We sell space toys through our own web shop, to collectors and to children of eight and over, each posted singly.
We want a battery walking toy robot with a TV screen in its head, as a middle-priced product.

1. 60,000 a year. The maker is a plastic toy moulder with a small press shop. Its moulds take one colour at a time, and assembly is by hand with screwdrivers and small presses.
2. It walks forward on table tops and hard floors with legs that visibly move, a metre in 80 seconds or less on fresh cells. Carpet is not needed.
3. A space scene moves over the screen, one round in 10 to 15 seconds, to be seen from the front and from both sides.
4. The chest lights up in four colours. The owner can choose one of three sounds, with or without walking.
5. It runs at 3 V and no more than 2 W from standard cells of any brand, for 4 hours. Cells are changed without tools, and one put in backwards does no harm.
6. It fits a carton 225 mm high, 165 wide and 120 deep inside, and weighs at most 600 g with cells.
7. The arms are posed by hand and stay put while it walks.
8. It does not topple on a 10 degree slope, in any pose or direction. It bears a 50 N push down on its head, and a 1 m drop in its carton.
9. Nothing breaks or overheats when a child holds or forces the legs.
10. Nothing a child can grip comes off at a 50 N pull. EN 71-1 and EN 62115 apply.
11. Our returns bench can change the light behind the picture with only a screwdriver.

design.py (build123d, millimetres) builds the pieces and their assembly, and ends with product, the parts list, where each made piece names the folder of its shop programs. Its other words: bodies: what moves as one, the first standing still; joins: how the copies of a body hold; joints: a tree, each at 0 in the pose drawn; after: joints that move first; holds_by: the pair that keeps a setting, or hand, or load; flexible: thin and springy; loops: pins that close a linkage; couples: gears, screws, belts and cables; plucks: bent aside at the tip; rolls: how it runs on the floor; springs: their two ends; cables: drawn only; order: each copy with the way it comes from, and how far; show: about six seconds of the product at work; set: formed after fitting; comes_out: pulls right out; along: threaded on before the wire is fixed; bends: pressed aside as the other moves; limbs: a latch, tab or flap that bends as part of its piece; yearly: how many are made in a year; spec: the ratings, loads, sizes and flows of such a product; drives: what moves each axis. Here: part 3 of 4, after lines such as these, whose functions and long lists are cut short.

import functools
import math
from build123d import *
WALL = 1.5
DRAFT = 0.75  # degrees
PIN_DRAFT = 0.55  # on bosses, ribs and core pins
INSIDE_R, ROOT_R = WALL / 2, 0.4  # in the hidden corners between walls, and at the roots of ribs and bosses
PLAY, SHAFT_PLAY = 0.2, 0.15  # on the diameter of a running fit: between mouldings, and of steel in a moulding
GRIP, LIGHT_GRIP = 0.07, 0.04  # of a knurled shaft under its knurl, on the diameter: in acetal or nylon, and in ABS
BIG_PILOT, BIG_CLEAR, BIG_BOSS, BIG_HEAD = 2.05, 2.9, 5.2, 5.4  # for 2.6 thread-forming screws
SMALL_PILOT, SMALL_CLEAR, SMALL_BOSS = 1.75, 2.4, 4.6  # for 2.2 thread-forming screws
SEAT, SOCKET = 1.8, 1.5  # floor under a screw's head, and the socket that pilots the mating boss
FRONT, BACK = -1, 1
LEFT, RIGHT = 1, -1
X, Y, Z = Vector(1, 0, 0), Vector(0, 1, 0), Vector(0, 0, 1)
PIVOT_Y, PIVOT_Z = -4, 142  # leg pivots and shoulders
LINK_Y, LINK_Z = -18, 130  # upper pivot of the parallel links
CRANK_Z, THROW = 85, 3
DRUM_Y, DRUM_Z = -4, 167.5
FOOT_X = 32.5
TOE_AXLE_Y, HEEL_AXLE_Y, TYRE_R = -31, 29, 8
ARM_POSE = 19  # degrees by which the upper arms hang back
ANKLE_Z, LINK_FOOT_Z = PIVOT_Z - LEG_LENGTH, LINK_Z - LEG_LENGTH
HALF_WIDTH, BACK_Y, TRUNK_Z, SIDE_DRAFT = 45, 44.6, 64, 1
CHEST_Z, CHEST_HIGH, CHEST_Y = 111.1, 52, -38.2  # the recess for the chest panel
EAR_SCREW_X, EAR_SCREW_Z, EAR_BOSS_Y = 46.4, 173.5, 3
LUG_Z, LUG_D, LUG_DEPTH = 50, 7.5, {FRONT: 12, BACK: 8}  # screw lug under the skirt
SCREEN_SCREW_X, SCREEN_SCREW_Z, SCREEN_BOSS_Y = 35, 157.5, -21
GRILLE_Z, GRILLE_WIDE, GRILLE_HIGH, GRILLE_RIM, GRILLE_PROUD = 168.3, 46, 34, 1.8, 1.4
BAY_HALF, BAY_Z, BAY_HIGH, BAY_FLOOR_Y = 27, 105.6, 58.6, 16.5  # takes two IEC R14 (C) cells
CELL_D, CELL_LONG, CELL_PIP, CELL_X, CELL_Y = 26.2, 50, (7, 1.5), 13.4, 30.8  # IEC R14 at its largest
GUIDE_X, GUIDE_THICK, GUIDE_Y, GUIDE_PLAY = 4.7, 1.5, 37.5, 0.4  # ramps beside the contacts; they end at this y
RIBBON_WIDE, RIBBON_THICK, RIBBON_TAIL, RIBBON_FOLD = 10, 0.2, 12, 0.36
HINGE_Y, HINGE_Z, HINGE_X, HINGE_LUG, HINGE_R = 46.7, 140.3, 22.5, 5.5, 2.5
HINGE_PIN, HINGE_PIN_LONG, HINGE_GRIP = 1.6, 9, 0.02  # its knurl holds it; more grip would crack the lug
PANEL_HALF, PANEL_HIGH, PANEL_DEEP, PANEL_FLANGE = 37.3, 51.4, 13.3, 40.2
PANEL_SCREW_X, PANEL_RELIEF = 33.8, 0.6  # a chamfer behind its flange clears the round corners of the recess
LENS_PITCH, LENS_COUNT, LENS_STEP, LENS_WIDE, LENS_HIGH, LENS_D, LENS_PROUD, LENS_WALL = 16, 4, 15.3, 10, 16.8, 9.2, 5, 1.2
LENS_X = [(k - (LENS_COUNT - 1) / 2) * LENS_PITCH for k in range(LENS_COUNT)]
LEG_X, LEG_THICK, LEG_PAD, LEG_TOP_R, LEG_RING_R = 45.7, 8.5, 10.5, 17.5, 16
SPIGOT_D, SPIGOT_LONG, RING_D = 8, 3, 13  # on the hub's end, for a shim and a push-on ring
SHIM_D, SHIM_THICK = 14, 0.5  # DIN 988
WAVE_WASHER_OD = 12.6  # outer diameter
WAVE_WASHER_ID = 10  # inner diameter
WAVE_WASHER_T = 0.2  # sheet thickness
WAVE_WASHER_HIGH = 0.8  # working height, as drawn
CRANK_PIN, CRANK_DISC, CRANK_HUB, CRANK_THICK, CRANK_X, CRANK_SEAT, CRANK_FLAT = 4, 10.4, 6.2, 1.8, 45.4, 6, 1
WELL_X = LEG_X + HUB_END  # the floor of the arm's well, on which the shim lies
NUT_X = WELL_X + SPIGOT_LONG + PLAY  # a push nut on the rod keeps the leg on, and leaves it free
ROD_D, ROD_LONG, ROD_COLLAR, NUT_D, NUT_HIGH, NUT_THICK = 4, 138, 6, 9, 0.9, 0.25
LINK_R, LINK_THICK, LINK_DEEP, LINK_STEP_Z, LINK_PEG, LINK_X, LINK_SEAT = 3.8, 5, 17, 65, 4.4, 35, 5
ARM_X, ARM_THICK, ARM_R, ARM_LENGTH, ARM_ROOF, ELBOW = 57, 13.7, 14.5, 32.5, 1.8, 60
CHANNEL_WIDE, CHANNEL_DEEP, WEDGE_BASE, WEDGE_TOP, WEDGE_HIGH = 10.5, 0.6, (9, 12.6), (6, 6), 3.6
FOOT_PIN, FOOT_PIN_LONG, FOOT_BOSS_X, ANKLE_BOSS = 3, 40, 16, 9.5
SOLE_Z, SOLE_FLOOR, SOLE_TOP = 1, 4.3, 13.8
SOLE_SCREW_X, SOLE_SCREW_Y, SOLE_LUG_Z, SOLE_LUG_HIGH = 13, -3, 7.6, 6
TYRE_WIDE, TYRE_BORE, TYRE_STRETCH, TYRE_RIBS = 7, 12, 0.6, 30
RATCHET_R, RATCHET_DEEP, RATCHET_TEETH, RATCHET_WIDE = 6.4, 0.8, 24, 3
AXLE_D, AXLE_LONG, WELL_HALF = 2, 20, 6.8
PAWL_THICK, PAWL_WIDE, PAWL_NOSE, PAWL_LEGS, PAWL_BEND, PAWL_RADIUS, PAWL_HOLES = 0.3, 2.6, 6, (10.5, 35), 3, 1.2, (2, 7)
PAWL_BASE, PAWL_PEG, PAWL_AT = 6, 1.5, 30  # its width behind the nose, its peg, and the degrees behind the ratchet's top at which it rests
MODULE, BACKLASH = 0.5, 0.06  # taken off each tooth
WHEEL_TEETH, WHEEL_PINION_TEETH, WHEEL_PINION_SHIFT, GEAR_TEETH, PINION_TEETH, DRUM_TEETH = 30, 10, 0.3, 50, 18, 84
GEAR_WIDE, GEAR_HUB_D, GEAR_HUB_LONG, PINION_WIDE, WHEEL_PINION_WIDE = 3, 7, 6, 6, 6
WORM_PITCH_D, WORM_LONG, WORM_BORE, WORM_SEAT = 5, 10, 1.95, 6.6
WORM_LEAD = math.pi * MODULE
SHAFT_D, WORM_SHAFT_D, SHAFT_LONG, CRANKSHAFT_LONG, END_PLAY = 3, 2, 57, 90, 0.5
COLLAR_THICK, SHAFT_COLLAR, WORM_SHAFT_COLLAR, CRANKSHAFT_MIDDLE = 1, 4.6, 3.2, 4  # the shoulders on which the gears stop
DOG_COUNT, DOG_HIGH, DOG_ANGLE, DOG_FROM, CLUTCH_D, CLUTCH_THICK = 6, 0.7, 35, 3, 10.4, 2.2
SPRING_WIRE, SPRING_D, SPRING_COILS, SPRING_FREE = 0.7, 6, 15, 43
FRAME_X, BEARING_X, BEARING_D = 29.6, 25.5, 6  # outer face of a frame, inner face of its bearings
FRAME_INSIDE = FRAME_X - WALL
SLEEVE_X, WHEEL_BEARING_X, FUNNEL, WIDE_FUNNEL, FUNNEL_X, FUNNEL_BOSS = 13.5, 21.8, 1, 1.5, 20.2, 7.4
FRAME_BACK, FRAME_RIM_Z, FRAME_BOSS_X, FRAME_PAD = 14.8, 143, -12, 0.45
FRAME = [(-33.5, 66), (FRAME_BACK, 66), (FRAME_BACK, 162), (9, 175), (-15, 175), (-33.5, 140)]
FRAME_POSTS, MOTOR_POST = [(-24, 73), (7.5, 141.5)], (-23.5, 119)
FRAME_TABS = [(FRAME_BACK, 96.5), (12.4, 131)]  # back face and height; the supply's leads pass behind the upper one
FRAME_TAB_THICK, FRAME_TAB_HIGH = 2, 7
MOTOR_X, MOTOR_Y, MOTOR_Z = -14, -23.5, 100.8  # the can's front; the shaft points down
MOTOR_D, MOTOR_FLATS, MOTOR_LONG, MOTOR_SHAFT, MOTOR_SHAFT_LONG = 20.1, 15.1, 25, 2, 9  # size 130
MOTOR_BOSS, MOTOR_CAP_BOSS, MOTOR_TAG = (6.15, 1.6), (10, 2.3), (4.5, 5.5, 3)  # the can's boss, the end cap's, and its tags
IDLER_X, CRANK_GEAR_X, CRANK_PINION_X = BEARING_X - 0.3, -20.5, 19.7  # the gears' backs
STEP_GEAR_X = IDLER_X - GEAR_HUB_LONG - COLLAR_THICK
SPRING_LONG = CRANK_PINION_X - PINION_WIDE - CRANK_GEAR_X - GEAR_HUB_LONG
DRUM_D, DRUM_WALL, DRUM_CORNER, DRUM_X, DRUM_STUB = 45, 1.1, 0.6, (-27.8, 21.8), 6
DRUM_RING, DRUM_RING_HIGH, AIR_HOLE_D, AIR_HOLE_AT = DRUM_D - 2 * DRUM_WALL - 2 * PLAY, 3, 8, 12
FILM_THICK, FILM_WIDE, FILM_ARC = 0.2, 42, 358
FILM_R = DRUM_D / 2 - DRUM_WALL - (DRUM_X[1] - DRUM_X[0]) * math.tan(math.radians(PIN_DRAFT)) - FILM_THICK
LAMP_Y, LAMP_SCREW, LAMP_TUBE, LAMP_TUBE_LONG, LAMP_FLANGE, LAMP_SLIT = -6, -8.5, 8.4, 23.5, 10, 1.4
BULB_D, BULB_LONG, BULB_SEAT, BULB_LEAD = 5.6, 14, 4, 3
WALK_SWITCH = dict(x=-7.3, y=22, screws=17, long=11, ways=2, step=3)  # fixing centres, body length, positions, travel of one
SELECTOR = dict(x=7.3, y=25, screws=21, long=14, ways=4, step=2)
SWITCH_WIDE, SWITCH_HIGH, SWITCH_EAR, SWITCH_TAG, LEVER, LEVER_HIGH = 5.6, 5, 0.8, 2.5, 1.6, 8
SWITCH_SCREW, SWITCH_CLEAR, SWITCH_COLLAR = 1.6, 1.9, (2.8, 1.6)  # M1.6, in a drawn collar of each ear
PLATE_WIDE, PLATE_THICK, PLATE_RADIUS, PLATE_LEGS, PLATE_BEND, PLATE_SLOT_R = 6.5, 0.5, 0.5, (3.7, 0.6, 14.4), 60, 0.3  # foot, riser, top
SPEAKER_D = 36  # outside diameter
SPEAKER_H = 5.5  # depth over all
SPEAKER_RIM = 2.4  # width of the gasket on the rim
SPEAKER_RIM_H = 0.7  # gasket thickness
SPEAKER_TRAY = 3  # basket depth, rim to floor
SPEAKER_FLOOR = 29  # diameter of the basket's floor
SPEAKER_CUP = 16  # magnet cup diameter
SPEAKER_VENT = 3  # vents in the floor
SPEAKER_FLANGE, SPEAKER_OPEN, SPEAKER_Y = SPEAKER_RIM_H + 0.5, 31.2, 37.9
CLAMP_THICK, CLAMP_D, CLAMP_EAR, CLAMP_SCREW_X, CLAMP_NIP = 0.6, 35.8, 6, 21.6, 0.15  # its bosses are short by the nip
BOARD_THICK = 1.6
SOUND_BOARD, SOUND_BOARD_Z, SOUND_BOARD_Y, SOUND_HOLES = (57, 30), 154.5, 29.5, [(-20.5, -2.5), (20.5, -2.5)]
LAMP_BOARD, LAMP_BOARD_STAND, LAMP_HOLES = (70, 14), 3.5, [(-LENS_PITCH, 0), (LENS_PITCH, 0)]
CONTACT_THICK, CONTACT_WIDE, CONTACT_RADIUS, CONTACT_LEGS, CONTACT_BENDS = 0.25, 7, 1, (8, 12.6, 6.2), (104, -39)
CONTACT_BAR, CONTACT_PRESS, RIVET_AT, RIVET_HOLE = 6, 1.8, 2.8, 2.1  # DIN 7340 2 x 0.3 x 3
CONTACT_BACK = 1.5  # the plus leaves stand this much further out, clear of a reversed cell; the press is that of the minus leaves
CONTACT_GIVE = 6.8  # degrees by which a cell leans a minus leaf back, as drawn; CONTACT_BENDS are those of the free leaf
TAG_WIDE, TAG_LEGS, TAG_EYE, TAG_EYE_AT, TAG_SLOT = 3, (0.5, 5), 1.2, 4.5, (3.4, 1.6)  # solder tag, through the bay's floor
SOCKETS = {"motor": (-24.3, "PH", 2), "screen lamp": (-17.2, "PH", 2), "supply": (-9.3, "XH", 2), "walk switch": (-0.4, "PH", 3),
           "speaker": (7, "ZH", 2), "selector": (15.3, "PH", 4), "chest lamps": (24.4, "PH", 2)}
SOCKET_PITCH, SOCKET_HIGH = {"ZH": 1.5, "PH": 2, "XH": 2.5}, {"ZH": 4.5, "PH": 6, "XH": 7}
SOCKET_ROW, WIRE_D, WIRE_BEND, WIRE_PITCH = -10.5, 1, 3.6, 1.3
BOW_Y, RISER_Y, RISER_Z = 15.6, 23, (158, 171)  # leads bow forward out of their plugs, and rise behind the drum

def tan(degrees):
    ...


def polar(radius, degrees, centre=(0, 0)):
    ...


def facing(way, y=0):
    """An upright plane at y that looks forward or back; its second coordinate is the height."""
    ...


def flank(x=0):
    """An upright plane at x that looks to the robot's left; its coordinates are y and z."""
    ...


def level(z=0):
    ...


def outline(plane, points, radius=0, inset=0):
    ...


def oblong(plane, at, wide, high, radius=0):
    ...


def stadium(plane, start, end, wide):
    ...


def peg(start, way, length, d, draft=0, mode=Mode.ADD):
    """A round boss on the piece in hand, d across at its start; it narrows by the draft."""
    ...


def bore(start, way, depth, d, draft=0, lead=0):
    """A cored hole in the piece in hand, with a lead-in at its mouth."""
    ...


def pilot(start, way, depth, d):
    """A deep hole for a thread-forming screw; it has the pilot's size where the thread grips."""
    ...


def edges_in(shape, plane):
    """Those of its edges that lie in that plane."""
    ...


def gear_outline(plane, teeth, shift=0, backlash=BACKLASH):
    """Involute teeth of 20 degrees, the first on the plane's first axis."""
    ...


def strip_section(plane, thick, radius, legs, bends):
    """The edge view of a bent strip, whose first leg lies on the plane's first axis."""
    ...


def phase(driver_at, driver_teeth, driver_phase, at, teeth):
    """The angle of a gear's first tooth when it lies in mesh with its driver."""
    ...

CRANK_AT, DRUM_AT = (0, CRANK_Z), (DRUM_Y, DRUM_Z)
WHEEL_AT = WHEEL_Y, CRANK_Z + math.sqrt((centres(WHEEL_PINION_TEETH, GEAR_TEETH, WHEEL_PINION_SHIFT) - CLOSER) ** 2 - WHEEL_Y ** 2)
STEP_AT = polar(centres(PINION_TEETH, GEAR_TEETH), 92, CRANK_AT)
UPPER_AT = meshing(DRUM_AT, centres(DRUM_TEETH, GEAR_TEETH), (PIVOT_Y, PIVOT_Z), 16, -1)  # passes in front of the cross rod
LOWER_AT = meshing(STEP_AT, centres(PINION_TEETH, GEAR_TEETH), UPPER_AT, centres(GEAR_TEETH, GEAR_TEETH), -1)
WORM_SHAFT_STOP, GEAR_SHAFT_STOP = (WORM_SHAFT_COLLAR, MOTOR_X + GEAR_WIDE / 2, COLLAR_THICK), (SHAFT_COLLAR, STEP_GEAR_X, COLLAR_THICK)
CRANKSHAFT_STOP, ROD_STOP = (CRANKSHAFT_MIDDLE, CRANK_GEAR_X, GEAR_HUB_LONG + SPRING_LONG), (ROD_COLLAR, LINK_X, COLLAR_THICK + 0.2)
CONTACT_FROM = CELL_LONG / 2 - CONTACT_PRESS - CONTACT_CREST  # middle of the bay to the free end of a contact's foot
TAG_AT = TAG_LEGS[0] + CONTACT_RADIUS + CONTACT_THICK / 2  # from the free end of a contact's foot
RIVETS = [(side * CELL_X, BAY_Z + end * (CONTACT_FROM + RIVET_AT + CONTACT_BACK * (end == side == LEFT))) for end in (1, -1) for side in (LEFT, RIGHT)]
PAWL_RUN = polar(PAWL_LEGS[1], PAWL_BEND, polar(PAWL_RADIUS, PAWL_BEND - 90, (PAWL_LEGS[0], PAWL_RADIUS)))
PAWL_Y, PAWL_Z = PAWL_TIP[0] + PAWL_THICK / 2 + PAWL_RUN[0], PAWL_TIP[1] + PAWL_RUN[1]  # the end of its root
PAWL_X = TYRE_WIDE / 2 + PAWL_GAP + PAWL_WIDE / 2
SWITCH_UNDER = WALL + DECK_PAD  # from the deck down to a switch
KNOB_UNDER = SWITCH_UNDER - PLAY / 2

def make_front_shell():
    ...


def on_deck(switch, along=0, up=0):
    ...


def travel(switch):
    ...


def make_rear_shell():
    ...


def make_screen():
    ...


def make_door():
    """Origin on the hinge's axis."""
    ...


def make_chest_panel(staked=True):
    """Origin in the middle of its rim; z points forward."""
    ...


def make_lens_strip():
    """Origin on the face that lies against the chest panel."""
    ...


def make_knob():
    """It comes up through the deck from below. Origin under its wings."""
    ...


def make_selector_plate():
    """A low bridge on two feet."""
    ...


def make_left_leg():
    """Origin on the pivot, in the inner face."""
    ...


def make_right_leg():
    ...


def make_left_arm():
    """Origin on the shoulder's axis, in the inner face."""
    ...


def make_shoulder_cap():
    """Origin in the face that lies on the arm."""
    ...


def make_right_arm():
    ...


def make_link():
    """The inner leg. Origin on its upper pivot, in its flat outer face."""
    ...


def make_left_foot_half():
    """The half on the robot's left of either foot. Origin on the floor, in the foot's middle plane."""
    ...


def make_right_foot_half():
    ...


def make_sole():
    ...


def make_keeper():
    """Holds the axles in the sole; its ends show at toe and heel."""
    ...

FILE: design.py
def make_roller():
    """A seat for the tyre, with a ratchet beside it"""
    end, pitch = TYRE_WIDE / 2 + RATCHET_WIDE, 360 / RATCHET_TEETH
    teeth = [p for k in range(RATCHET_TEETH) for p in (polar(RATCHET_R - RATCHET_DEEP, k * pitch), polar(RATCHET_R, k * pitch + 1), polar(RATCHET_R, k * pitch + 3))]
    with BuildPart() as roller:
        extrude(outline(level(TYRE_WIDE / 2), teeth), RATCHET_WIDE)
        peg((0, 0, TYRE_WIDE / 2), -Z, TYRE_WIDE, TYRE_BORE)
        bore((0, 0, -TYRE_WIDE / 2), Z, end + TYRE_WIDE / 2 - WALL, TYRE_BORE - 3, 1)
        peg((0, 0, end - WALL), -Z, 2 * end - WALL, AXLE_D + 2.8, DRAFT)
        bore((0, 0, -end), Z, 2 * end, AXLE_D + PLAY, lead=0.3)
    return roller.part


def make_tyre():
    with BuildPart() as tyre:
        with BuildSketch(level(-TYRE_WIDE / 2)):
            Circle(TYRE_R)
            Circle((TYRE_BORE - TYRE_STRETCH) / 2, mode=Mode.SUBTRACT)
            with PolarLocations(TYRE_R + 0.05, TYRE_RIBS, 180 / TYRE_RIBS):
                Circle(0.45, mode=Mode.SUBTRACT)
        extrude(amount=TYRE_WIDE)
    return tyre.part


def make_pawl():
    """Origin at the end of its root; the leaf bends down"""
    with BuildPart() as pawl:
        extrude(strip_section(Plane.XZ, PAWL_THICK, PAWL_RADIUS, PAWL_LEGS, (-PAWL_BEND,)), PAWL_BASE / 2, both=True)
        for side in (LEFT, RIGHT):
            extrude(oblong(level(), (PAWL_RUN[0], side * (PAWL_WIDE / 2 + 2)), 2 * PAWL_NOSE, 4), 10, both=True, mode=Mode.SUBTRACT)
        for along, d in zip(PAWL_HOLES, (PAWL_PEG + 0.1, SMALL_CLEAR)):
            bore((along, 0, 0), Z, PAWL_THICK, d)
    return pawl.part


# ================================================================ gearbox and film drum
def bearings(side):
    """Of each shaft in one frame: place, diameter, the bearing's inner face, its boss and its lead-in."""
    gear_shafts = [(at, SHAFT_D) for at in (STEP_AT, LOWER_AT, UPPER_AT)]
    wheel_shaft, crankshaft = (WHEEL_AT, WORM_SHAFT_D), (CRANK_AT, SHAFT_D)
    if side == LEFT:
        return [*[(*shaft, BEARING_X, BEARING_D, FUNNEL) for shaft in gear_shafts],
                *[(*shaft, FUNNEL_X, FUNNEL_BOSS, WIDE_FUNNEL) for shaft in (wheel_shaft, crankshaft)]]
    return [*[(*shaft, SLEEVE_X, BEARING_D, 0.3) for shaft in gear_shafts],
            (*wheel_shaft, WHEEL_BEARING_X, BEARING_D - 1, 0.3), (*crankshaft, BEARING_X, BEARING_D, 0.3)]


def frame(side):
    """What both gear frames have: plate, rim, bearings, the link's peg, and tabs that meet under the screws."""
    inward, plate = -side * X, flank(side * FRAME_X)
    with BuildPart() as part:
        extrude(outline(plate, FRAME, 4), FRAME_X - BEARING_X, dir=inward, taper=DRAFT)
        extrude(outline(flank(side * BEARING_X), FRAME, 2.8, inset=1.2), FRAME_INSIDE - BEARING_X, dir=-inward, taper=DRAFT, mode=Mode.SUBTRACT)
        extrude(oblong(flank(side * FRAME_INSIDE), (0, FRAME_RIM_Z + 25), 100, 50), FRAME_INSIDE, dir=inward, mode=Mode.SUBTRACT)
        for at, d, face, boss, lead_in in bearings(side):
            floor = FRAME_X if at == CRANK_AT else (SHAFT_LONG + END_PLAY) / 2
            peg((side * face, *at), -inward, FRAME_INSIDE - face, boss, -DRAFT)
            bore((side * face, *at), -inward, floor - face, d + SHAFT_PLAY, lead=lead_in)
            if face == SLEEVE_X:  # a sleeve's bore has draft down to the bearing
                guide = BEARING_X - SLEEVE_X
                bore((side * face, *at), -inward, guide, d + SHAFT_PLAY + 2 * guide * tan(PIN_DRAFT), PIN_DRAFT)
        peg((side * FRAME_X, PIVOT_Y, PIVOT_Z), -inward, LINK_X - FRAME_X, ROD_D + 3.4, 2)
        bore((side * LINK_X, PIVOT_Y, PIVOT_Z), inward, LINK_X - FRAME_INSIDE, ROD_D + (-GRIP if side == LEFT else SHAFT_PLAY), lead=0.3)
        peg((side * FRAME_X, LINK_Y, LINK_Z), -inward, LINK_X - FRAME_X + 0.4, LINK_PEG, PIN_DRAFT)
        bore((side * (LINK_X + 0.4), LINK_Y, LINK_Z), inward, LINK_X - FRAME_X, LINK_PEG - 2.6, DRAFT)
        for y, z in FRAME_TABS:
            extrude(oblong(flank(side * FRAME_INSIDE), (y - FRAME_TAB_THICK / 2, z), FRAME_TAB_THICK, FRAME_TAB_HIGH), -side * FRAME_INSIDE, taper=PIN_DRAFT)
            bore((0, y, z), -Y, FRAME_TAB_THICK, SMALL_CLEAR)
    return part.part

def make_left_frame():
    with BuildPart() as part:
        add(frame(LEFT))
        for at in FRAME_POSTS:  # screw wells
            end = FRAME_BOSS_X - SOCKET
            peg((end, *at), X, FRAME_INSIDE - end, BIG_HEAD + 2.4, -PIN_DRAFT)
            bore((FRAME_BOSS_X + SEAT, *at), X, FRAME_X - FRAME_BOSS_X, BIG_HEAD, -PIN_DRAFT)
            bore((FRAME_BOSS_X, *at), X, SEAT, BIG_CLEAR)
            bore((end, *at), X, SOCKET, BIG_BOSS + PLAY, lead=0.3)
        # hollow post that holds the motor down
        end = MOTOR_X + MOTOR_FLATS / 2
        peg((end, *MOTOR_POST), X, FRAME_INSIDE - end, 5.8, -PIN_DRAFT)
        bore((end + WALL, *MOTOR_POST), X, FRAME_X - end, 3.4, -PIN_DRAFT)
        bore((FRAME_INSIDE, *DRUM_AT), X, WALL, DRUM_STUB + PLAY, lead=0.3)
    return part.part


def make_right_frame():
    with BuildPart() as part:
        add(frame(RIGHT))
        for at in FRAME_POSTS:
            peg((FRAME_BOSS_X, *at), -X, FRAME_INSIDE + FRAME_BOSS_X, BIG_BOSS, -PIN_DRAFT)
            pilot((FRAME_BOSS_X, *at), -X, FRAME_INSIDE + FRAME_BOSS_X, BIG_PILOT)
        # two forks take the motor's bearing bosses; its flat lies on two ribs
        reach = FRAME_INSIDE + MOTOR_X + 3
        for z, boss in ((MOTOR_Z - 0.85, MOTOR_BOSS[0]), (MOTOR_Z + MOTOR_LONG + 0.85, MOTOR_CAP_BOSS[0])):
            extrude(oblong(flank(-FRAME_INSIDE), (MOTOR_Y, z), boss + 4.4, 1.8), reach, taper=PIN_DRAFT)
            extrude(stadium(level(z), (MOTOR_X, MOTOR_Y), (MOTOR_X + 6, MOTOR_Y), boss + SHAFT_PLAY), 2, both=True, mode=Mode.SUBTRACT)
        for way in (FRONT, BACK):
            extrude(oblong(flank(-FRAME_INSIDE), (MOTOR_Y + way * 4.2, MOTOR_Z + 10), 1.3, 16), FRAME_INSIDE + MOTOR_X - MOTOR_FLATS / 2, taper=PIN_DRAFT)
        fillet([e for e in edges_in(part, flank(-FRAME_INSIDE)) if abs(e.center().Y - MOTOR_Y) < MOTOR_CAP_BOSS[0] / 2 + 2.4
                and MOTOR_Z - 2 < e.center().Z < MOTOR_Z + MOTOR_LONG + 2], ROOT_R)
        # a disc shuts the drum's open end, which runs on a ring
        peg((-FRAME_X, *DRUM_AT), X, WALL, DRUM_D - 0.6)
        with BuildPart():
            peg((-FRAME_INSIDE, *DRUM_AT), X, DRUM_RING_HIGH - 0.4, DRUM_RING)
            peg((DRUM_RING_HIGH - 0.4 - FRAME_INSIDE, *DRUM_AT), X, 0.4, DRUM_RING, 45)
            bore((-FRAME_INSIDE, *DRUM_AT), X, DRUM_RING_HIGH, DRUM_RING - 2.8)
        fillet(edges_in(part, flank(-FRAME_INSIDE)).sort_by_distance((-FRAME_INSIDE, *DRUM_AT))[0], ROOT_R)
        for way in (1, -1):
            bore((-FRAME_X, DRUM_Y, DRUM_Z + way * AIR_HOLE_AT), X, WALL, AIR_HOLE_D)
        # the lamp arm plugs in from outside
        bore((-FRAME_X, LAMP_Y, DRUM_Z), X, WALL, LAMP_TUBE + PLAY, lead=0.3)
        peg((-FRAME_INSIDE, LAMP_Y + LAMP_SCREW, DRUM_Z), X, 4.5, SMALL_BOSS, DRAFT)
        bore((-FRAME_X, LAMP_Y + LAMP_SCREW, DRUM_Z), X, WALL + 4.5, SMALL_PILOT, lead=0.25)
    return part.part


def make_worm():
    """Single start, right hand; the groove passes +x at mid height. The motor's shaft stops on the floor of its bore."""
    root, tip, pitch = WORM_PITCH_D / 2 - 1.25 * MODULE, WORM_PITCH_D / 2 + MODULE, WORM_PITCH_D / 2
    def gap(radius):
        return (WORM_LEAD / 2 + 2 * BACKLASH) / 2 + (radius - pitch) * tan(20)

    with BuildPart() as groove:
        with BuildLine():
            helix = Helix(WORM_LEAD, WORM_LEAD, pitch)
        sweep(outline(Plane.XZ, [(root, -gap(root)), (tip + 0.1, -gap(tip + 0.1)), (tip + 0.1, gap(tip + 0.1)), (root, gap(root))]), helix, is_frenet=True)
    with BuildPart() as worm:
        Cylinder(tip, WORM_LONG)
        for turn in range(-4, 4):
            add(groove.part.moved(Pos(0, 0, turn * WORM_LEAD)), mode=Mode.SUBTRACT)
        bore((0, 0, WORM_LONG / 2), -Z, WORM_SEAT, WORM_BORE, lead=0.3)
    return worm.part


def make_worm_wheel():
    with BuildPart() as wheel:
        extrude(gear_outline(level(), WHEEL_TEETH), GEAR_WIDE)
        extrude(gear_outline(level(GEAR_WIDE), WHEEL_PINION_TEETH, WHEEL_PINION_SHIFT), WHEEL_PINION_WIDE)
        bore((0, 0, 0), Z, GEAR_WIDE + WHEEL_PINION_WIDE, WORM_SHAFT_D - GRIP, lead=0.3)
    return wheel.part


def through_bore(long, d):
    for start, way in ((0, Z), (long, -Z)):
        bore((0, 0, start), way, long / 2, d, lead=0.3)


def spur_gear(bore_d):
    with BuildPart() as gear:
        extrude(gear_outline(level(), GEAR_TEETH), GEAR_WIDE)
        bore((0, 0, GEAR_WIDE), -Z, GEAR_WIDE - WALL, MODULE * GEAR_TEETH - 4.2, 3)
        peg((0, 0, WALL), Z, GEAR_HUB_LONG - WALL, GEAR_HUB_D, DRAFT)
        through_bore(GEAR_HUB_LONG, bore_d)
    return gear.part


def make_spur_gear():
    return spur_gear(SHAFT_D - GRIP)


def dogs(way, start, end):
    """The clutch's V-ridges, between two radii."""
    half = DOG_HIGH / tan(DOG_ANGLE)
    with BuildPart() as ridge:
        extrude(outline(flank(start), [(-half, 0), (half, 0), (0, way * DOG_HIGH)]), end - start, dir=X)
    with BuildPart() as ridges:
        with PolarLocations(0, DOG_COUNT):
            add(ridge.part)
    return ridges.part


def make_crank_gear():
    """It runs free on the crankshaft, and drives it by the grooves in its back."""
    with BuildPart() as gear:
        add(spur_gear(CRANKSHAFT_MIDDLE + SHAFT_PLAY))
        with BuildSketch(level(WALL)):
            Circle(CLUTCH_D / 2 + 1)
            Circle(GEAR_HUB_D / 2 - 0.5, mode=Mode.SUBTRACT)
        extrude(amount=DOG_HIGH)
        add(dogs(1, DOG_FROM - 0.3, CLUTCH_D / 2), mode=Mode.SUBTRACT)
    return gear.part


def make_clutch_hub():
    """Origin in the face that bears the dogs."""
    long = IDLER_X + CRANK_GEAR_X
    with BuildPart() as hub:
        peg((0, 0, 0), Z, CLUTCH_THICK, CLUTCH_D)
        peg((0, 0, CLUTCH_THICK), Z, long - CLUTCH_THICK, GEAR_HUB_D, DRAFT)
        add(dogs(-1, DOG_FROM, CLUTCH_D / 2 - 0.3))
        through_bore(long, SHAFT_D - GRIP)
    return hub.part


def make_clutch_spring():
    with BuildPart() as spring:
        peg((0, 0, 0), Z, SPRING_LONG, SPRING_D)
        bore((0, 0, 0), Z, SPRING_LONG, SPRING_D - 2 * SPRING_WIRE)
    return spring.part


def make_pinion():
    with BuildPart() as pinion:
        extrude(gear_outline(level(), PINION_TEETH), PINION_WIDE)
        through_bore(PINION_WIDE, SHAFT_D - GRIP)
    return pinion.part


def rod(d, long, collar=None):
    """A collar is given by its diameter, its start and its length."""
    with BuildPart() as part:
        Cylinder(d / 2, long)
        chamfer(part.edges().filter_by(GeomType.CIRCLE), d / 10)
        if collar:
            peg((0, 0, collar[1]), Z, collar[2], collar[0])
    return part.part


def make_worm_shaft():
    """Knurled under the wheel, which stops on a collar."""
    return rod(WORM_SHAFT_D, SHAFT_LONG, WORM_SHAFT_STOP)


def make_gear_shaft():
    """Knurled on both sides of a collar, on which its gears stop."""
    return rod(SHAFT_D, SHAFT_LONG, GEAR_SHAFT_STOP)


def make_crankshaft():
    """Clutch hub and pinion sit on knurls, against its thick middle. Flats on opposite sides set the cranks half a turn apart."""
    with BuildPart() as shaft:
        add(rod(SHAFT_D, CRANKSHAFT_LONG, CRANKSHAFT_STOP))
        for end in (1, -1):
            flat = oblong(level(end * CRANKSHAFT_LONG / 2), (0, end * (CRANK_FLAT + 1)), SHAFT_D, 2)
            extrude(flat, -end * (CRANK_SEAT + 0.5), mode=Mode.SUBTRACT)
    return shaft.part


def make_cross_rod():
    """Knurled where the left frame holds it, up to a collar."""
    return rod(ROD_D, ROD_LONG, ROD_STOP)


def make_foot_pin():
    """Serves at ankle and link: knurled in its middle for the link, and near its +z end for the leg's tongue."""
    return rod(FOOT_PIN, FOOT_PIN_LONG)


def make_hinge_pin():
    """Knurled at its +z end, in the shell's lug."""
    return rod(HINGE_PIN, HINGE_PIN_LONG)


def make_crank():
    """Origin in the disc's inner face; the pin stands on +x."""
    hub = CRANK_X - FRAME_X - 0.3
    with BuildPart() as crank:
        peg((0, 0, 0), Z, CRANK_THICK, CRANK_DISC)
        peg((0, 0, 0), -Z, hub, CRANK_HUB, PIN_DRAFT)
        peg((THROW, 0, CRANK_THICK), Z, LEG_X + LEG_THICK - WALL - 0.6 - CRANK_X - CRANK_THICK, CRANK_PIN)
        chamfer(crank.edges().group_by(Axis.Z)[-1], 0.3)
        floor = CRANKSHAFT_LONG / 2 - CRANK_X
        bore((0, 0, -hub), Z, hub + floor - CRANK_SEAT, SHAFT_D + PLAY, PIN_DRAFT, lead=0.3)
        bore((0, 0, floor), -Z, CRANK_SEAT, SHAFT_D - GRIP)
        # the seat has a flat on the pin's side, with a ramp before it
        flat, mouth = CRANK_FLAT - GRIP / 2, floor - CRANK_SEAT
        extrude(outline(Plane.XZ, [(flat, floor), (flat, mouth + 0.8), (SHAFT_D / 2, mouth), (SHAFT_D / 2, floor)]), SHAFT_D / 2, both=True)
    return crank.part


def make_drum():
    """A clear cup with a ring gear and a stub axle on its end; origin in that end's outer face."""
    long, hub = DRUM_X[1] - DRUM_X[0], FRAME_INSIDE - 0.2 - DRUM_X[1]
    with BuildPart() as drum:
        peg((0, 0, -long), Z, long, DRUM_D, PIN_DRAFT)
        bore((0, 0, -long), Z, long - DRUM_WALL - 0.2, DRUM_D - 2 * DRUM_WALL, PIN_DRAFT, lead=0.3)
        extrude(gear_outline(level(), DRUM_TEETH), GEAR_WIDE)
        bore((0, 0, GEAR_WIDE), -Z, GEAR_WIDE, MODULE * DRUM_TEETH - 3.8, 3)
        peg((0, 0, 0), Z, hub, DRUM_STUB + 2.4, 2)
        fillet(edges_in(drum, level(-DRUM_WALL - 0.2)), DRUM_CORNER)
        fillet(edges_in(drum, level()).filter_by(GeomType.CIRCLE).filter_by(lambda edge: edge.is_closed and edge.radius < MODULE * DRUM_TEETH / 2), DRUM_CORNER)
        peg((0, 0, hub), Z, WALL + 0.6, DRUM_STUB)
        chamfer(drum.edges().group_by(Axis.Z)[-1], 0.3)
        bore((0, 0, -DRUM_WALL - 0.2), Z, hub + DRUM_WALL - 1, DRUM_STUB - 0.6, 2)
    return drum.part


def make_film():
    """The film strip, rolled; its ends all but meet."""
    with BuildPart() as film:
        with BuildSketch(Plane.XZ):
            with Locations((FILM_R, 0)):
                Rectangle(FILM_THICK, FILM_WIDE, align=(Align.MIN, Align.MIN))
        revolve(axis=Axis.Z, revolution_arc=FILM_ARC)
    return film.part


def make_lamp_arm():
    """Reaches through the gear frame into the drum. The bulb is bedded in it with silicone, and both are changed as one, with their plug.
    Origin on the bulb's axis, against the frame."""
    with BuildPart() as arm:
        peg((0, 0, 0), Z, LAMP_TUBE_LONG, LAMP_TUBE, PIN_DRAFT)
        chamfer(arm.edges().group_by(Axis.Z)[-1], 0.3)
        peg((0, 0, 0), -Z, WALL, LAMP_FLANGE)
        extrude(stadium(level(), (0, 0), (LAMP_SCREW, 0), SMALL_BOSS + 1), -WALL)
        bore((LAMP_SCREW, 0, 0), -Z, WALL, SMALL_CLEAR)
        bore((0, 0, LAMP_TUBE_LONG), -Z, BULB_SEAT, BULB_D + PLAY, lead=0.3)
        bore((0, 0, LAMP_TUBE_LONG - BULB_SEAT), -Z, LAMP_TUBE_LONG - BULB_SEAT + WALL, BULB_D - 0.6, PIN_DRAFT)
        # the bulb's leads are laid in through a slit, with their plug on
        extrude(oblong(level(-WALL), (LAMP_FLANGE / 2, 0), LAMP_FLANGE - 2, LAMP_SLIT), WALL + LAMP_TUBE_LONG, taper=-PIN_DRAFT, mode=Mode.SUBTRACT)
    return arm.part


# ================================================================ electrics
def contact(cells, pressed=()):
    """A foot that is riveted to the bay's floor, with a leaf for each cell. Pressed leaves are drawn as a cell leans them back."""
    span = max(cells) - min(cells) + CONTACT_WIDE
    with BuildPart() as part:
        for y in cells:
            foot = CONTACT_LEGS[0] + CONTACT_BACK * (y > 0)  # longer under the bridge's plus leaf
            bends = CONTACT_BENDS[0] - CONTACT_GIVE * (y in pressed), CONTACT_BENDS[1]
            extrude(strip_section(Plane.XZ.offset(-y), CONTACT_THICK, CONTACT_RADIUS, (foot, *CONTACT_LEGS[1:]), bends), CONTACT_WIDE / 2, both=True)
        extrude(oblong(level(), (CONTACT_BAR / 2, 0), CONTACT_BAR, span), CONTACT_THICK)
        for y in cells:
            bore((RIVET_AT, y, 0), Z, CONTACT_THICK, RIVET_HOLE)
    return part.part


def make_cell_contact(pressed=()):
    """Its solder tag goes through the bay's floor, so that the rivet carries neither heat nor current."""
    with BuildPart() as part:
        add(contact([0], pressed))
        extrude(strip_section(Plane((0, 0, 0), x_dir=-X, z_dir=Y), CONTACT_THICK, CONTACT_RADIUS, TAG_LEGS, (-90,)), TAG_WIDE / 2, both=True)
        bore((0, 0, -TAG_EYE_AT), -X, 2 * TAG_AT, TAG_EYE)
    return part.part


def make_minus_contact():
    """The same stamping as the cell contact, as a cell presses it."""
    return make_cell_contact([0])


def make_bridge_contact():
    """Its minus leaf is drawn pressed."""
    return contact([-CELL_X, CELL_X], [-CELL_X])


def make_speaker_clamp():
    with BuildPart() as clamp:
        with BuildSketch():
            Circle(CLAMP_D / 2)
            SlotCenterToCenter(2 * CLAMP_SCREW_X, CLAMP_EAR)
            Circle(SPEAKER_OPEN / 2, mode=Mode.SUBTRACT)
            with GridLocations(2 * CLAMP_SCREW_X, 0, 2, 1):
                Circle(SMALL_CLEAR / 2, mode=Mode.SUBTRACT)
        extrude(amount=CLAMP_THICK)
    return clamp.part


def board(size, holes):
    with BuildPart() as part:
        extrude(oblong(level(), (0, 0), *size), BOARD_THICK)
        for x, y in holes:
            bore((x, y, 0), Z, BOARD_THICK, SMALL_CLEAR)
    return part.part


def make_sound_board():
    return board(SOUND_BOARD, SOUND_HOLES)


def make_lamp_board():
    return board(LAMP_BOARD, LAMP_HOLES)


# ================================================================ bought parts
def pan_screw(d, long, head_d, head_high, point):
    with BuildPart() as screw:
        peg((0, 0, 0), Z, head_high, head_d)
        fillet(screw.edges().group_by(Axis.Z)[-1], 0.42 * head_high)
        peg((0, 0, 0), -Z, long - point, d)
        peg((0, 0, point - long), -Z, point, d, 45 if point < d / 4 else 27)
        for wide, high in ((0.5 * head_d, 0.4), (0.4, 0.5 * head_d)):
            extrude(oblong(level(head_high), (0, 0), wide, high), -0.6 * head_high, mode=Mode.SUBTRACT)
    return screw.part


def make_axle():
    with BuildPart() as pin:
        peg((0, 0, 0), Z, AXLE_LONG, AXLE_D)
        chamfer(pin.edges().filter_by(GeomType.CIRCLE), AXLE_D / 10)
    return pin.part


def wave_washer_helper(radius):
    turns = [math.radians(10 * i) for i in range(36)]
    wave = (WAVE_WASHER_HIGH - WAVE_WASHER_T) / 2
    return Edge.make_spline([(radius * math.cos(a), radius * math.sin(a), wave + wave * math.cos(3 * a)) for a in turns], periodic=True)


def make_wave_washer_washer():
    with BuildPart() as washer:
        sheet = Face.make_surface_from_curves(wave_washer_helper(WAVE_WASHER_ID / 2), wave_washer_helper(WAVE_WASHER_OD / 2))  # the waved underside
        extrude(sheet, amount=WAVE_WASHER_T, dir=(0, 0, 1))
    return washer.part


def push_on_ring(shaft, outer):
    """A dished spring washer whose six prongs bite on the shaft."""
    rim, bite = outer / 2, (shaft - GRIP) / 2
    flat = (rim + bite) / 2
    with BuildPart() as ring:
        section = [(rim, 0), (rim, NUT_THICK), (flat, NUT_THICK), (bite, NUT_HIGH), (bite, NUT_HIGH - 1.2 * NUT_THICK), (flat - 0.1, 0)]
        revolve(outline(Plane.XZ, section), Axis.Z)
        for turn in (0, 60, 120):
            extrude(oblong(level().rotated((0, 0, turn)), (0, 0), 2 * flat, 0.4), NUT_HIGH, mode=Mode.SUBTRACT)
    return ring.part


def make_shim():
    with BuildPart() as shim:
        peg((0, 0, 0), Z, SHIM_THICK, SHIM_D)
        bore((0, 0, 0), Z, SHIM_THICK, SPIGOT_D + 0.06)
    return shim.part


def make_ribbon():
    """Stuck to the bay's left wall, it passes under both cells. Its tail, which lifts them out, is folded back under the door."""
    def wall(side, y):
        return side * (BAY_HALF + (y - BAY_FLOOR_Y) * tan(DRAFT) - RIBBON_THICK / 2), y

    floor, rim = BAY_FLOOR_Y + RIBBON_THICK / 2, BACK_Y - RIBBON_THICK
    with BuildPart() as ribbon:
        with BuildSketch(level(BAY_Z)):
            with BuildLine():
                run = FilletPolyline(wall(LEFT, GUIDE_Y), wall(LEFT, floor), wall(RIGHT, floor), wall(RIGHT, rim), radius=2)
                fold = JernArc(run @ 1, run % 1, RIBBON_FOLD / 2, -180)
                Line(fold @ 1, fold @ 1 + (fold % 1) * RIBBON_TAIL)
            trace(line_width=RIBBON_THICK)
        extrude(amount=RIBBON_WIDE / 2, both=True)
    return ribbon.part


def make_rivet():
    """As set, through a contact and the bay's floor."""
    grip = WALL + CONTACT_THICK
    with BuildPart() as rivet:
        peg((0, 0, 0), Z, 0.3, 3)
        peg((0, 0, 0), -Z, grip, 2)
        peg((0, 0, -grip), -Z, 0.4, 2.8)
        bore((0, 0, 0.3), -Z, grip + 0.7, 1.4)
    return rivet.part


def make_motor():
    with BuildPart() as motor:
        for top, long, less in ((0, MOTOR_LONG - 5, 0), (5 - MOTOR_LONG, 5, 1)):  # can and end cap
            with BuildSketch(level(top)):
                Circle((MOTOR_D - less) / 2)
                Rectangle(MOTOR_D, MOTOR_FLATS - less, mode=Mode.INTERSECT)
            extrude(amount=-long)
        fillet(motor.faces().sort_by(Axis.Z)[-1].edges(), 0.9)
        peg((0, 0, 0), Z, MOTOR_BOSS[1], MOTOR_BOSS[0])
        peg((0, 0, -MOTOR_LONG), -Z, MOTOR_CAP_BOSS[1], MOTOR_CAP_BOSS[0])
        bore((0, 0, MOTOR_BOSS[1]), -Z, 4.2, MOTOR_SHAFT + 0.04)
        for way in (1, -1):
            extrude(oblong(level(-MOTOR_LONG), (way * MOTOR_TAG[0], MOTOR_TAG[1]), 2, 0.4), -MOTOR_TAG[2])
    return motor.part


def make_motor_shaft():
    with BuildPart() as shaft:
        peg((0, 0, -2.5), Z, MOTOR_SHAFT_LONG + 2.5, MOTOR_SHAFT)
        chamfer(shaft.edges().group_by(Axis.Z)[-1], 0.2)
    return shaft.part


def make_speaker_basket():
    a, b, g = SPEAKER_D / 2 - SPEAKER_RIM - 0.8, SPEAKER_FLOOR / 2, -SPEAKER_RIM_H
    with BuildPart() as basket:
        with BuildSketch(Plane.XZ):  # 0.5 mm sheet, pressed to a tray with a flat rim
            with BuildLine():
                Polyline((0, -SPEAKER_TRAY), (b, -SPEAKER_TRAY), (a, g), (SPEAKER_D / 2, g), (SPEAKER_D / 2, g - 0.5), (a + 0.5, g - 0.5), (b + 0.4, -SPEAKER_TRAY - 0.5), (0, -SPEAKER_TRAY - 0.5), close=True)
            make_face()
        revolve(axis=Axis.Z)
        with PolarLocations((SPEAKER_CUP + SPEAKER_FLOOR) / 4, 6):
            Cylinder(SPEAKER_VENT / 2, 100, mode=Mode.SUBTRACT)
        with Locations((0, 0, -SPEAKER_H)):
            Cylinder(SPEAKER_CUP / 2, SPEAKER_H - SPEAKER_TRAY, align=(Align.CENTER, Align.CENTER, Align.MIN))  # the magnet in its cup
        fillet(basket.edges().group_by(Axis.Z)[0], 0.5)
    return basket.part


def make_speaker_cone():
    a, g, c = SPEAKER_D / 2 - SPEAKER_RIM, -SPEAKER_RIM_H, SPEAKER_CUP * 0.36
    roll, low = 0.07 * SPEAKER_D, -SPEAKER_TRAY + 0.6
    with BuildPart() as cone:
        with BuildSketch(Plane.XZ):  # rim, roll, cone and dome: one curve drawn twice, 0.25 mm apart
            with BuildLine():
                for up in (0, 0.25):
                    Line((a - 0.02, g + up), (a - 0.8, g + up))
                    ThreePointArc((a - 0.8, g + up), (a - 0.8 - roll / 2, g + up + 0.1 * roll), (a - 0.8 - roll, g + up))
                    Line((a - 0.8 - roll, g + up), (c, low + up))
                    ThreePointArc((c, low + up), (c / 2, low + up + 0.19 * c), (0, low + up + 0.25 * c))
                Line((a - 0.02, g), (a - 0.02, g + 0.25))
                Line((0, low + 0.25 * c), (0, low + 0.25 * c + 0.25))
            make_face()
        revolve(axis=Axis.Z)
    return cone.part


def make_speaker_gasket():
    with BuildPart() as gasket:
        Cylinder(SPEAKER_D / 2, SPEAKER_RIM_H, align=(Align.CENTER, Align.CENTER, Align.MAX))
        Cylinder(SPEAKER_D / 2 - SPEAKER_RIM, SPEAKER_RIM_H, align=(Align.CENTER, Align.CENTER, Align.MAX), mode=Mode.SUBTRACT)
    return gasket.part


def make_speaker_terminals():
    wide = (SPEAKER_FLOOR - SPEAKER_CUP) / 2 - 0.6
    with BuildPart() as terminals:
        with Locations((0, -(SPEAKER_FLOOR + SPEAKER_CUP) / 4, -SPEAKER_TRAY - 0.5)):
            Box(SPEAKER_CUP * 0.38, wide, 0.6, align=(Align.CENTER, Align.CENTER, Align.MAX))
        with Locations((-SPEAKER_CUP * 0.1, -(SPEAKER_FLOOR + SPEAKER_CUP) / 4, -SPEAKER_TRAY - 1.1), (SPEAKER_CUP * 0.1, -(SPEAKER_FLOOR + SPEAKER_CUP) / 4, -SPEAKER_TRAY - 1.1)):
            Cylinder(min(wide, SPEAKER_CUP * 0.2) * 0.4, 0.2, align=(Align.CENTER, Align.CENTER, Align.MAX))  # solder
    return terminals.part


def make_cell():
    """The plus pole is at the top."""
    with BuildPart() as cell:
        peg((0, 0, -CELL_LONG / 2), Z, CELL_LONG - CELL_PIP[1], CELL_D)
        fillet(cell.edges().filter_by(GeomType.CIRCLE), 0.8)
        peg((0, 0, CELL_LONG / 2), -Z, CELL_PIP[1], CELL_PIP[0])
    return cell.part


def make_bulb():
    with BuildPart() as bulb:
        peg((0, 0, 0), Z, BULB_LONG, BULB_D)
        fillet(bulb.edges().group_by(Axis.Z)[-1], BULB_D / 2 - 0.3)
        for way in (1, -1):
            peg((0, way * 0.9, 0), -Z, BULB_LEAD, 0.5)
    return bulb.part


def switch_tags(switch):
    """Along the switch, from the front: one tag for each position, with the common tag in their middle."""
    count = switch["ways"] + 1
    return [(k - (count - 1) / 2) * (switch["long"] - 4) / (count - 1) for k in range(count)]


def switch_body(switch):
    """Its top and its tapped ears lie on z = 0."""
    with BuildPart() as body:
        extrude(oblong(level(), (0, 0), SWITCH_WIDE, switch["long"]), -SWITCH_HIGH)
        extrude(stadium(level(), (0, -switch["screws"] / 2), (0, switch["screws"] / 2), 4), -SWITCH_EAR)
        extrude(oblong(level(), (0, 0), LEVER + 0.1, LEVER + travel(switch)), -0.5, mode=Mode.SUBTRACT)
        extrude(oblong(level(-0.5), (0, 0), 4.1, 5.1 + travel(switch)), -2.1, mode=Mode.SUBTRACT)
        for way in (1, -1):
            peg((0, way * switch["screws"] / 2, 0), -Z, SWITCH_COLLAR[1], SWITCH_COLLAR[0])
            bore((0, way * switch["screws"] / 2, 0), -Z, SWITCH_COLLAR[1], SWITCH_SCREW)
        for y in switch_tags(switch):
            extrude(oblong(level(-SWITCH_HIGH), (0, y), 1.4, 0.4), -SWITCH_TAG)
    return body.part


def switch_lever():
    with BuildPart() as lever:
        extrude(oblong(level(-0.55), (0, 0), 4, 5), -2)
        extrude(oblong(level(-0.55), (0, 0), LEVER, LEVER), 0.55 + LEVER_HIGH)
    return lever.part


# ================================================================ assembly
def across(x, at, turn=0, way=LEFT):
    """Lays a piece's z across the robot at (y, z), pointing to that side, with its x turned from +y toward +z."""
    return Location(Plane((x, *at), x_dir=(0, *polar(1, turn)), z_dir=way * X))


def from_back(x, y, z):
    """For a screw that is driven from behind."""
    return Location(Plane((x, y, z), z_dir=Y))


def from_front(x, y, z):
    return Location(Plane((x, y, z), z_dir=-Y))


def on_floor(x, end):
    """For a contact at the upper (1) or lower (-1) end of the cell bay."""
    start = CONTACT_FROM + CONTACT_BACK * (x * end > 0)  # further out at the left cell's plus end
    return Location(Plane((x, BAY_FLOOR_Y, BAY_Z + end * start), x_dir=end * Z, z_dir=Y))


SIDES, SWITCHES = (LEFT, RIGHT), (WALK_SWITCH, SELECTOR)
AXLES = [(side * FOOT_X, y) for side in SIDES for y in (TOE_AXLE_Y, HEEL_AXLE_Y)]
CHEST = Location(facing(FRONT, CHEST_Y)) * Pos(0, CHEST_Z)
LAMP_BOARD_AT = CHEST * Pos(0, LENS_STEP, LAMP_BOARD_STAND)
SOUND_BOARD_AT = Location(facing(FRONT, SOUND_BOARD_Y)) * Pos(0, SOUND_BOARD_Z)
SPEAKER_AT = Location(facing(BACK, SPEAKER_Y)) * Pos(0, GRILLE_Z) * Rot(0, 0, 180)
CLAMP_AT = Location(facing(FRONT, SPEAKER_Y - SPEAKER_FLANGE)) * Pos(0, GRILLE_Z)
MOTOR_AT = Location(Plane((MOTOR_X, MOTOR_Y, MOTOR_Z), x_dir=Y, z_dir=-Z))
BULB_AT = across(LAMP_TUBE_LONG - BULB_SEAT - FRAME_X, (LAMP_Y, DRUM_Z))
PAWLS_AT = [Pos(side * FOOT_X + PAWL_X, PAWL_Y, PAWL_Z) * Rot(0, 0, -90) for side in SIDES]
WORM_RISE = MOTOR_Z - MOTOR_SHAFT_LONG + WORM_SEAT - WORM_LONG / 2 - WHEEL_AT[1]  # of the worm's middle over the wheel's axis
# each gear is turned into mesh with the one before it
WHEEL_TURN = 180
CRANK_TURN = phase(WHEEL_AT, WHEEL_PINION_TEETH, WHEEL_TURN, CRANK_AT, GEAR_TEETH)
STEP_TURN = phase(CRANK_AT, PINION_TEETH, 0, STEP_AT, GEAR_TEETH)
LOWER_TURN = phase(STEP_AT, PINION_TEETH, 0, LOWER_AT, GEAR_TEETH)
UPPER_TURN = phase(LOWER_AT, GEAR_TEETH, LOWER_TURN, UPPER_AT, GEAR_TEETH)
DRUM_TURN = phase(UPPER_AT, GEAR_TEETH, UPPER_TURN, DRUM_AT, DRUM_TEETH)

if __name__ == "__main__":
    lens, knob, link, crank, cell, rivet = make_lens_strip(), make_knob(), make_link(), make_crank(), make_cell(), make_rivet()
    nut, ring, shim = push_on_ring(ROD_D, NUT_D), push_on_ring(SPIGOT_D, RING_D), make_shim()
    left_half, right_half, sole, keeper = make_left_foot_half(), make_right_foot_half(), make_sole(), make_keeper()
    roller, tyre, pawl, cap, cell_contact = make_roller(), make_tyre(), make_pawl(), make_shoulder_cap(), make_cell_contact()
    gear, pinion, gear_shaft, lever = make_spur_gear(), make_pinion(), make_gear_shaft(), switch_lever()
    big_screw, screw, sole_screw = pan_screw(2.6, 8, 4.9, 2.16, 2.1), pan_screw(2.2, 6.5, 4.2, 1.83, 1.8), pan_screw(2.2, 9.5, 4.2, 1.83, 1.8)
    switch_screw = pan_screw(SWITCH_SCREW, 5, 3.2, 1.3, 0.2)
    foot_pin, axle, hinge_pin = make_foot_pin(), make_axle(), make_hinge_pin()
    lens_at = [CHEST * Pos(x, 0, PANEL_DEEP - WALL) for x in LENS_X]
    assembly = Compound(children=[
        Location() * make_rear_shell(),  # Rear shell-1
        Location() * make_front_shell(),  # Front shell-1
        Location() * make_screen(),  # Screen-1
        *[from_back(side * EAR_SCREW_X, EAR_BOSS_Y + SEAT, EAR_SCREW_Z) * big_screw for side in SIDES],  # Shell screw
        from_back(0, SEAT, LUG_Z) * big_screw,  # Shell screw-3
        *[from_back(side * SCREEN_SCREW_X, SCREEN_BOSS_Y + SEAT, SCREEN_SCREW_Z) * big_screw for side in SIDES],  # Screen screw
        Pos(0, HINGE_Y, HINGE_Z) * make_door(),  # Battery door-1
        *[across(side * (HINGE_X + HINGE_LUG - HINGE_PIN_LONG / 2), (HINGE_Y, HINGE_Z), 0, side) * hinge_pin for side in SIDES],  # Hinge pin
        CHEST * make_chest_panel(),  # Chest panel-1
        lens_at[0] * lens,  # Yellow lenses-1
        lens_at[1] * lens,  # Blue lenses-1
        lens_at[2] * lens,  # Red lenses-1
        lens_at[3] * lens,  # Green lenses-1

        *[from_back(side * PANEL_SCREW_X, CHEST_Y + WALL, CHEST_Z) * screw for side in SIDES],  # Panel screw
        LAMP_BOARD_AT * make_lamp_board(),  # Lamp board-1
        *[LAMP_BOARD_AT * Pos(x, y, BOARD_THICK) * screw for x, y in LAMP_HOLES],  # Lamp board screw
        on_deck(WALK_SWITCH, 0, -SWITCH_UNDER) * switch_body(WALK_SWITCH),  # Walk switch-1
        on_deck(WALK_SWITCH, -travel(WALK_SWITCH) / 2, -SWITCH_UNDER) * lever,  # Walk lever-1
        on_deck(WALK_SWITCH, -travel(WALK_SWITCH) / 2, -KNOB_UNDER) * knob,  # Black knob-1
        on_deck(SELECTOR, 0, -SWITCH_UNDER) * switch_body(SELECTOR),  # Sound selector-1
        on_deck(SELECTOR, -travel(SELECTOR) / 2, -SWITCH_UNDER) * lever,  # Selector lever-1
        on_deck(SELECTOR, -travel(SELECTOR) / 2, -KNOB_UNDER) * knob,  # Orange knob-1
        on_deck(SELECTOR) * make_selector_plate(),  # Selector plate-1
        *[on_deck(switch, way * switch["screws"] / 2, up) * switch_screw for switch, up in zip(SWITCHES, (0, PLATE_THICK)) for way in (FRONT, BACK)],  # Switch screw
        SPEAKER_AT * make_speaker_basket(),  # Speaker-1
        SPEAKER_AT * make_speaker_cone(),  # Speaker cone-1
        SPEAKER_AT * make_speaker_gasket(),  # Speaker gasket-1
        SPEAKER_AT * make_speaker_terminals(),  # Speaker terminals-1
        CLAMP_AT * make_speaker_clamp(),  # Speaker clamp-1
        *[CLAMP_AT * Pos(side * CLAMP_SCREW_X, 0, CLAMP_THICK) * screw for side in SIDES],  # Clamp screw
        SOUND_BOARD_AT * make_sound_board(),  # Sound board-1
        *[SOUND_BOARD_AT * Pos(x, y, BOARD_THICK) * screw for x, y in SOUND_HOLES],  # Sound board screw
        on_floor(LEFT * CELL_X, 1) * cell_contact,  # Cell contact-1
        on_floor(RIGHT * CELL_X, 1) * make_minus_contact(),  # Minus contact-1
        on_floor(0, -1) * make_bridge_contact(),  # Bridge contact-1
        *[from_back(x, BAY_FLOOR_Y + CONTACT_THICK, z) * rivet for x, z in RIVETS],  # Rivet
        Location() * make_ribbon(),  # Cell ribbon-1
        *[Pos(side * CELL_X, CELL_Y, BAY_Z) * Rot(90 - 90 * side, 0, 0) * cell for side in SIDES],  # Cell
        Location() * make_left_frame(),  # Left frame-1
        Location() * make_right_frame(),  # Right frame-1
        *[across(FRAME_BOSS_X + SEAT, at) * big_screw for at in FRAME_POSTS],  # Frame screw
        *[from_front(0, y - FRAME_TAB_THICK + FRAME_INSIDE * tan(PIN_DRAFT), z) * screw for y, z in FRAME_TABS],  # Gearbox screw
        MOTOR_AT * make_motor(),  # Motor-1
        MOTOR_AT * make_motor_shaft(),  # Motor shaft-1
        Pos(MOTOR_X, MOTOR_Y, WHEEL_AT[1] + WORM_RISE) * Rot(0, 0, 90 + 360 * WORM_RISE / WORM_LEAD) * make_worm(),  # Worm-1
        across(MOTOR_X + GEAR_WIDE / 2, WHEEL_AT, WHEEL_TURN, RIGHT) * make_worm_wheel(),  # Worm wheel-1
        across(0, WHEEL_AT) * make_worm_shaft(),  # Worm shaft-1
        across(0, CRANK_AT) * make_crankshaft(),  # Crankshaft-1
        *[across(side * CRANK_X, CRANK_AT, side * 90, side) * crank for side in SIDES],  # Crank
        across(CRANK_GEAR_X, CRANK_AT, CRANK_TURN) * make_crank_gear(),  # Crank gear-1
        across(CRANK_GEAR_X, CRANK_AT, CRANK_TURN, RIGHT) * make_clutch_hub(),  # Clutch hub-1
        across(CRANK_GEAR_X + GEAR_HUB_LONG, CRANK_AT) * make_clutch_spring(),  # Clutch spring-1
        across(STEP_GEAR_X, STEP_AT, STEP_TURN, RIGHT) * gear,  # Spur gear-1
        across(IDLER_X, LOWER_AT, LOWER_TURN, RIGHT) * gear,  # Spur gear-2
        across(IDLER_X, UPPER_AT, UPPER_TURN, RIGHT) * gear,  # Spur gear-3
        across(CRANK_PINION_X, CRANK_AT, 0, RIGHT) * pinion,  # Pinion-1
        across(IDLER_X, STEP_AT, 0, RIGHT) * pinion,  # Pinion-2
        *[across(0, at) * gear_shaft for at in (STEP_AT, LOWER_AT, UPPER_AT)],  # Gear shaft
        across(DRUM_X[1], DRUM_AT, DRUM_TURN) * make_drum(),  # Drum-1
        across(DRUM_X[1] - DRUM_WALL - 0.2 - DRUM_CORNER, DRUM_AT, 0, RIGHT) * make_film(),  # Film-1
        across(-FRAME_X, (LAMP_Y, DRUM_Z)) * make_lamp_arm(),  # Lamp arm-1
        across(-FRAME_X - WALL, (LAMP_Y + LAMP_SCREW, DRUM_Z), 0, RIGHT) * screw,  # Lamp arm screw-1
        BULB_AT * make_bulb(),  # Bulb-1
        across(0, (PIVOT_Y, PIVOT_Z)) * make_cross_rod(),  # Cross rod-1
        *[across(side * (LEG_X + LEG_PAD), (PIVOT_Y, PIVOT_Z), 0, side) * make_wave_washer_washer() for side in SIDES],  # Wave washer
        *[across(side * WELL_X, (PIVOT_Y, PIVOT_Z), 0, side) * shim for side in SIDES],  # Shim
        *[across(side * (WELL_X + SHIM_THICK), (PIVOT_Y, PIVOT_Z), 0, side) * ring for side in SIDES],  # Push-on ring
        *[across(side * NUT_X, (PIVOT_Y, PIVOT_Z), 0, side) * nut for side in SIDES],  # Push nut
        Pos(LEG_X, PIVOT_Y, PIVOT_Z) * make_left_leg(),  # Left leg-1
        Pos(-LEG_X, PIVOT_Y, PIVOT_Z) * make_right_leg(),  # Right leg-1
        Pos(ARM_X, PIVOT_Y, PIVOT_Z) * Rot(ARM_POSE, 0, 0) * make_left_arm(),  # Left arm-1
        Pos(-ARM_X, PIVOT_Y, PIVOT_Z) * Rot(ARM_POSE, 0, 0) * make_right_arm(),  # Right arm-1
        *[Pos(side * (ARM_X + ARM_THICK - CHANNEL_DEEP), PIVOT_Y, PIVOT_Z) * Rot(ARM_POSE, 0, 90 - 90 * side) * cap for side in SIDES],  # Shoulder cap
        *[Pos(side * LINK_X, LINK_Y, LINK_Z) * Rot(0, 0, 90 - 90 * side) * link for side in SIDES],  # Link
        *[across(side * FOOT_X, (PIVOT_Y, ANKLE_Z), 0, side) * foot_pin for side in SIDES],  # Ankle pin
        *[across(side * FOOT_X, (LINK_Y, LINK_FOOT_Z), 0, side) * foot_pin for side in SIDES],  # Link pin
        *[Pos(side * FOOT_X, 0, 0) * left_half for side in SIDES],  # Left foot half
        *[Pos(side * FOOT_X, 0, 0) * right_half for side in SIDES],  # Right foot half
        *[Pos(side * FOOT_X, 0, 0) * sole for side in SIDES],  # Sole
        *[Pos(side * FOOT_X, 0, 0) * keeper for side in SIDES],  # Axle keeper
        *[Pos(side * FOOT_X + way * SOLE_SCREW_X, SOLE_SCREW_Y, SOLE_FLOOR - WALL) * Rot(180, 0, 0) * sole_screw for side in SIDES for way in SIDES],  # Sole screw
        *[across(x - AXLE_LONG / 2, (y, TYRE_R)) * axle for x, y in AXLES],  # Axle
        *[across(x, (y, TYRE_R), 90 - PAWL_AT) * roller for x, y in AXLES],  # Roller
        *[across(x, (y, TYRE_R), 90) * tyre for x, y in AXLES],  # Tyre
        *[at * pawl for at in PAWLS_AT],  # Pawl
        *[at * Pos(PAWL_HOLES[1], 0, PAWL_THICK) * screw for at in PAWLS_AT],  # Pawl screw
    ])


# ================================================================ product
BLUE, RED, WHITE, BLACK = "#2447cc plastic", "#d8231f plastic", "#f3f0e6 plastic", "#242529 plastic"


def made(folder, material, finish, **more):
    return {"folder": folder, "material": material, "finish": finish, **more}


def copies(name, *numbers):
    return [f"{name}-{n}" for n in numbers]


def hinge(name, on, at, x=0, **more):
    """Each joint moves the body of its own name; all but the motor's lie across the robot."""
    return {"name": name, "type": "hinge", "on": on, "moves": name, "at": [x, *at], "axis": [1, 0, 0], **more}


def put(what, way=None, far=0):
    step = {"put": what if isinstance(what, list) else [what]}
    return {**step, "from": list(way), "travel": far} if way is not None else step


def tapped_ears(switch):
    return [{"male": False, "d": SWITCH_SCREW, "pitch": 0.35, "from": [0, y, 0], "to": [0, y, -SWITCH_COLLAR[1]]} for y in (-switch["screws"] / 2, switch["screws"] / 2)]


def lead(colour, *corners):
    """A wire that runs straight from corner to corner, with a bend at each."""
    points = [Vector(p) for p in corners]
    ways = [(b - a).normalized() for a, b in zip(points, points[1:])]
    through = [(points[0], ways[0])]
    for corner, before, after in zip(points[1:], ways, ways[1:]):
        back = WIRE_BEND * tan(before.get_angle(after) / 2)
        through += [(corner - before * back, before), (corner + after * back, after)]
    through.append((points[-1], ways[-1]))
    return {"d": WIRE_D, "finish": f"{colour} plastic", "through": [["trunk", list(p), list(way)] for p, way in through]}


def socket_pin(name, pin):
    """Where a wire enters its socket on the sound board."""
    x, series, count = SOCKETS[name]
    return (SOUND_BOARD_AT * Pos(x + (pin - (count + 1) / 2) * SOCKET_PITCH[series], SOCKET_ROW, BOARD_THICK + SOCKET_HIGH[series])).position


def from_above(name, pin):
    """The last corners of a wire that comes down behind the drum; its bow gives the slack to plug it in."""
    end = socket_pin(name, pin)
    return *[(end.X, RISER_Y, z) for z in RISER_Z[::-1]], (end.X, BOW_Y, end.Z + 2 * WIRE_BEND), (end.X, BOW_Y, end.Z), end
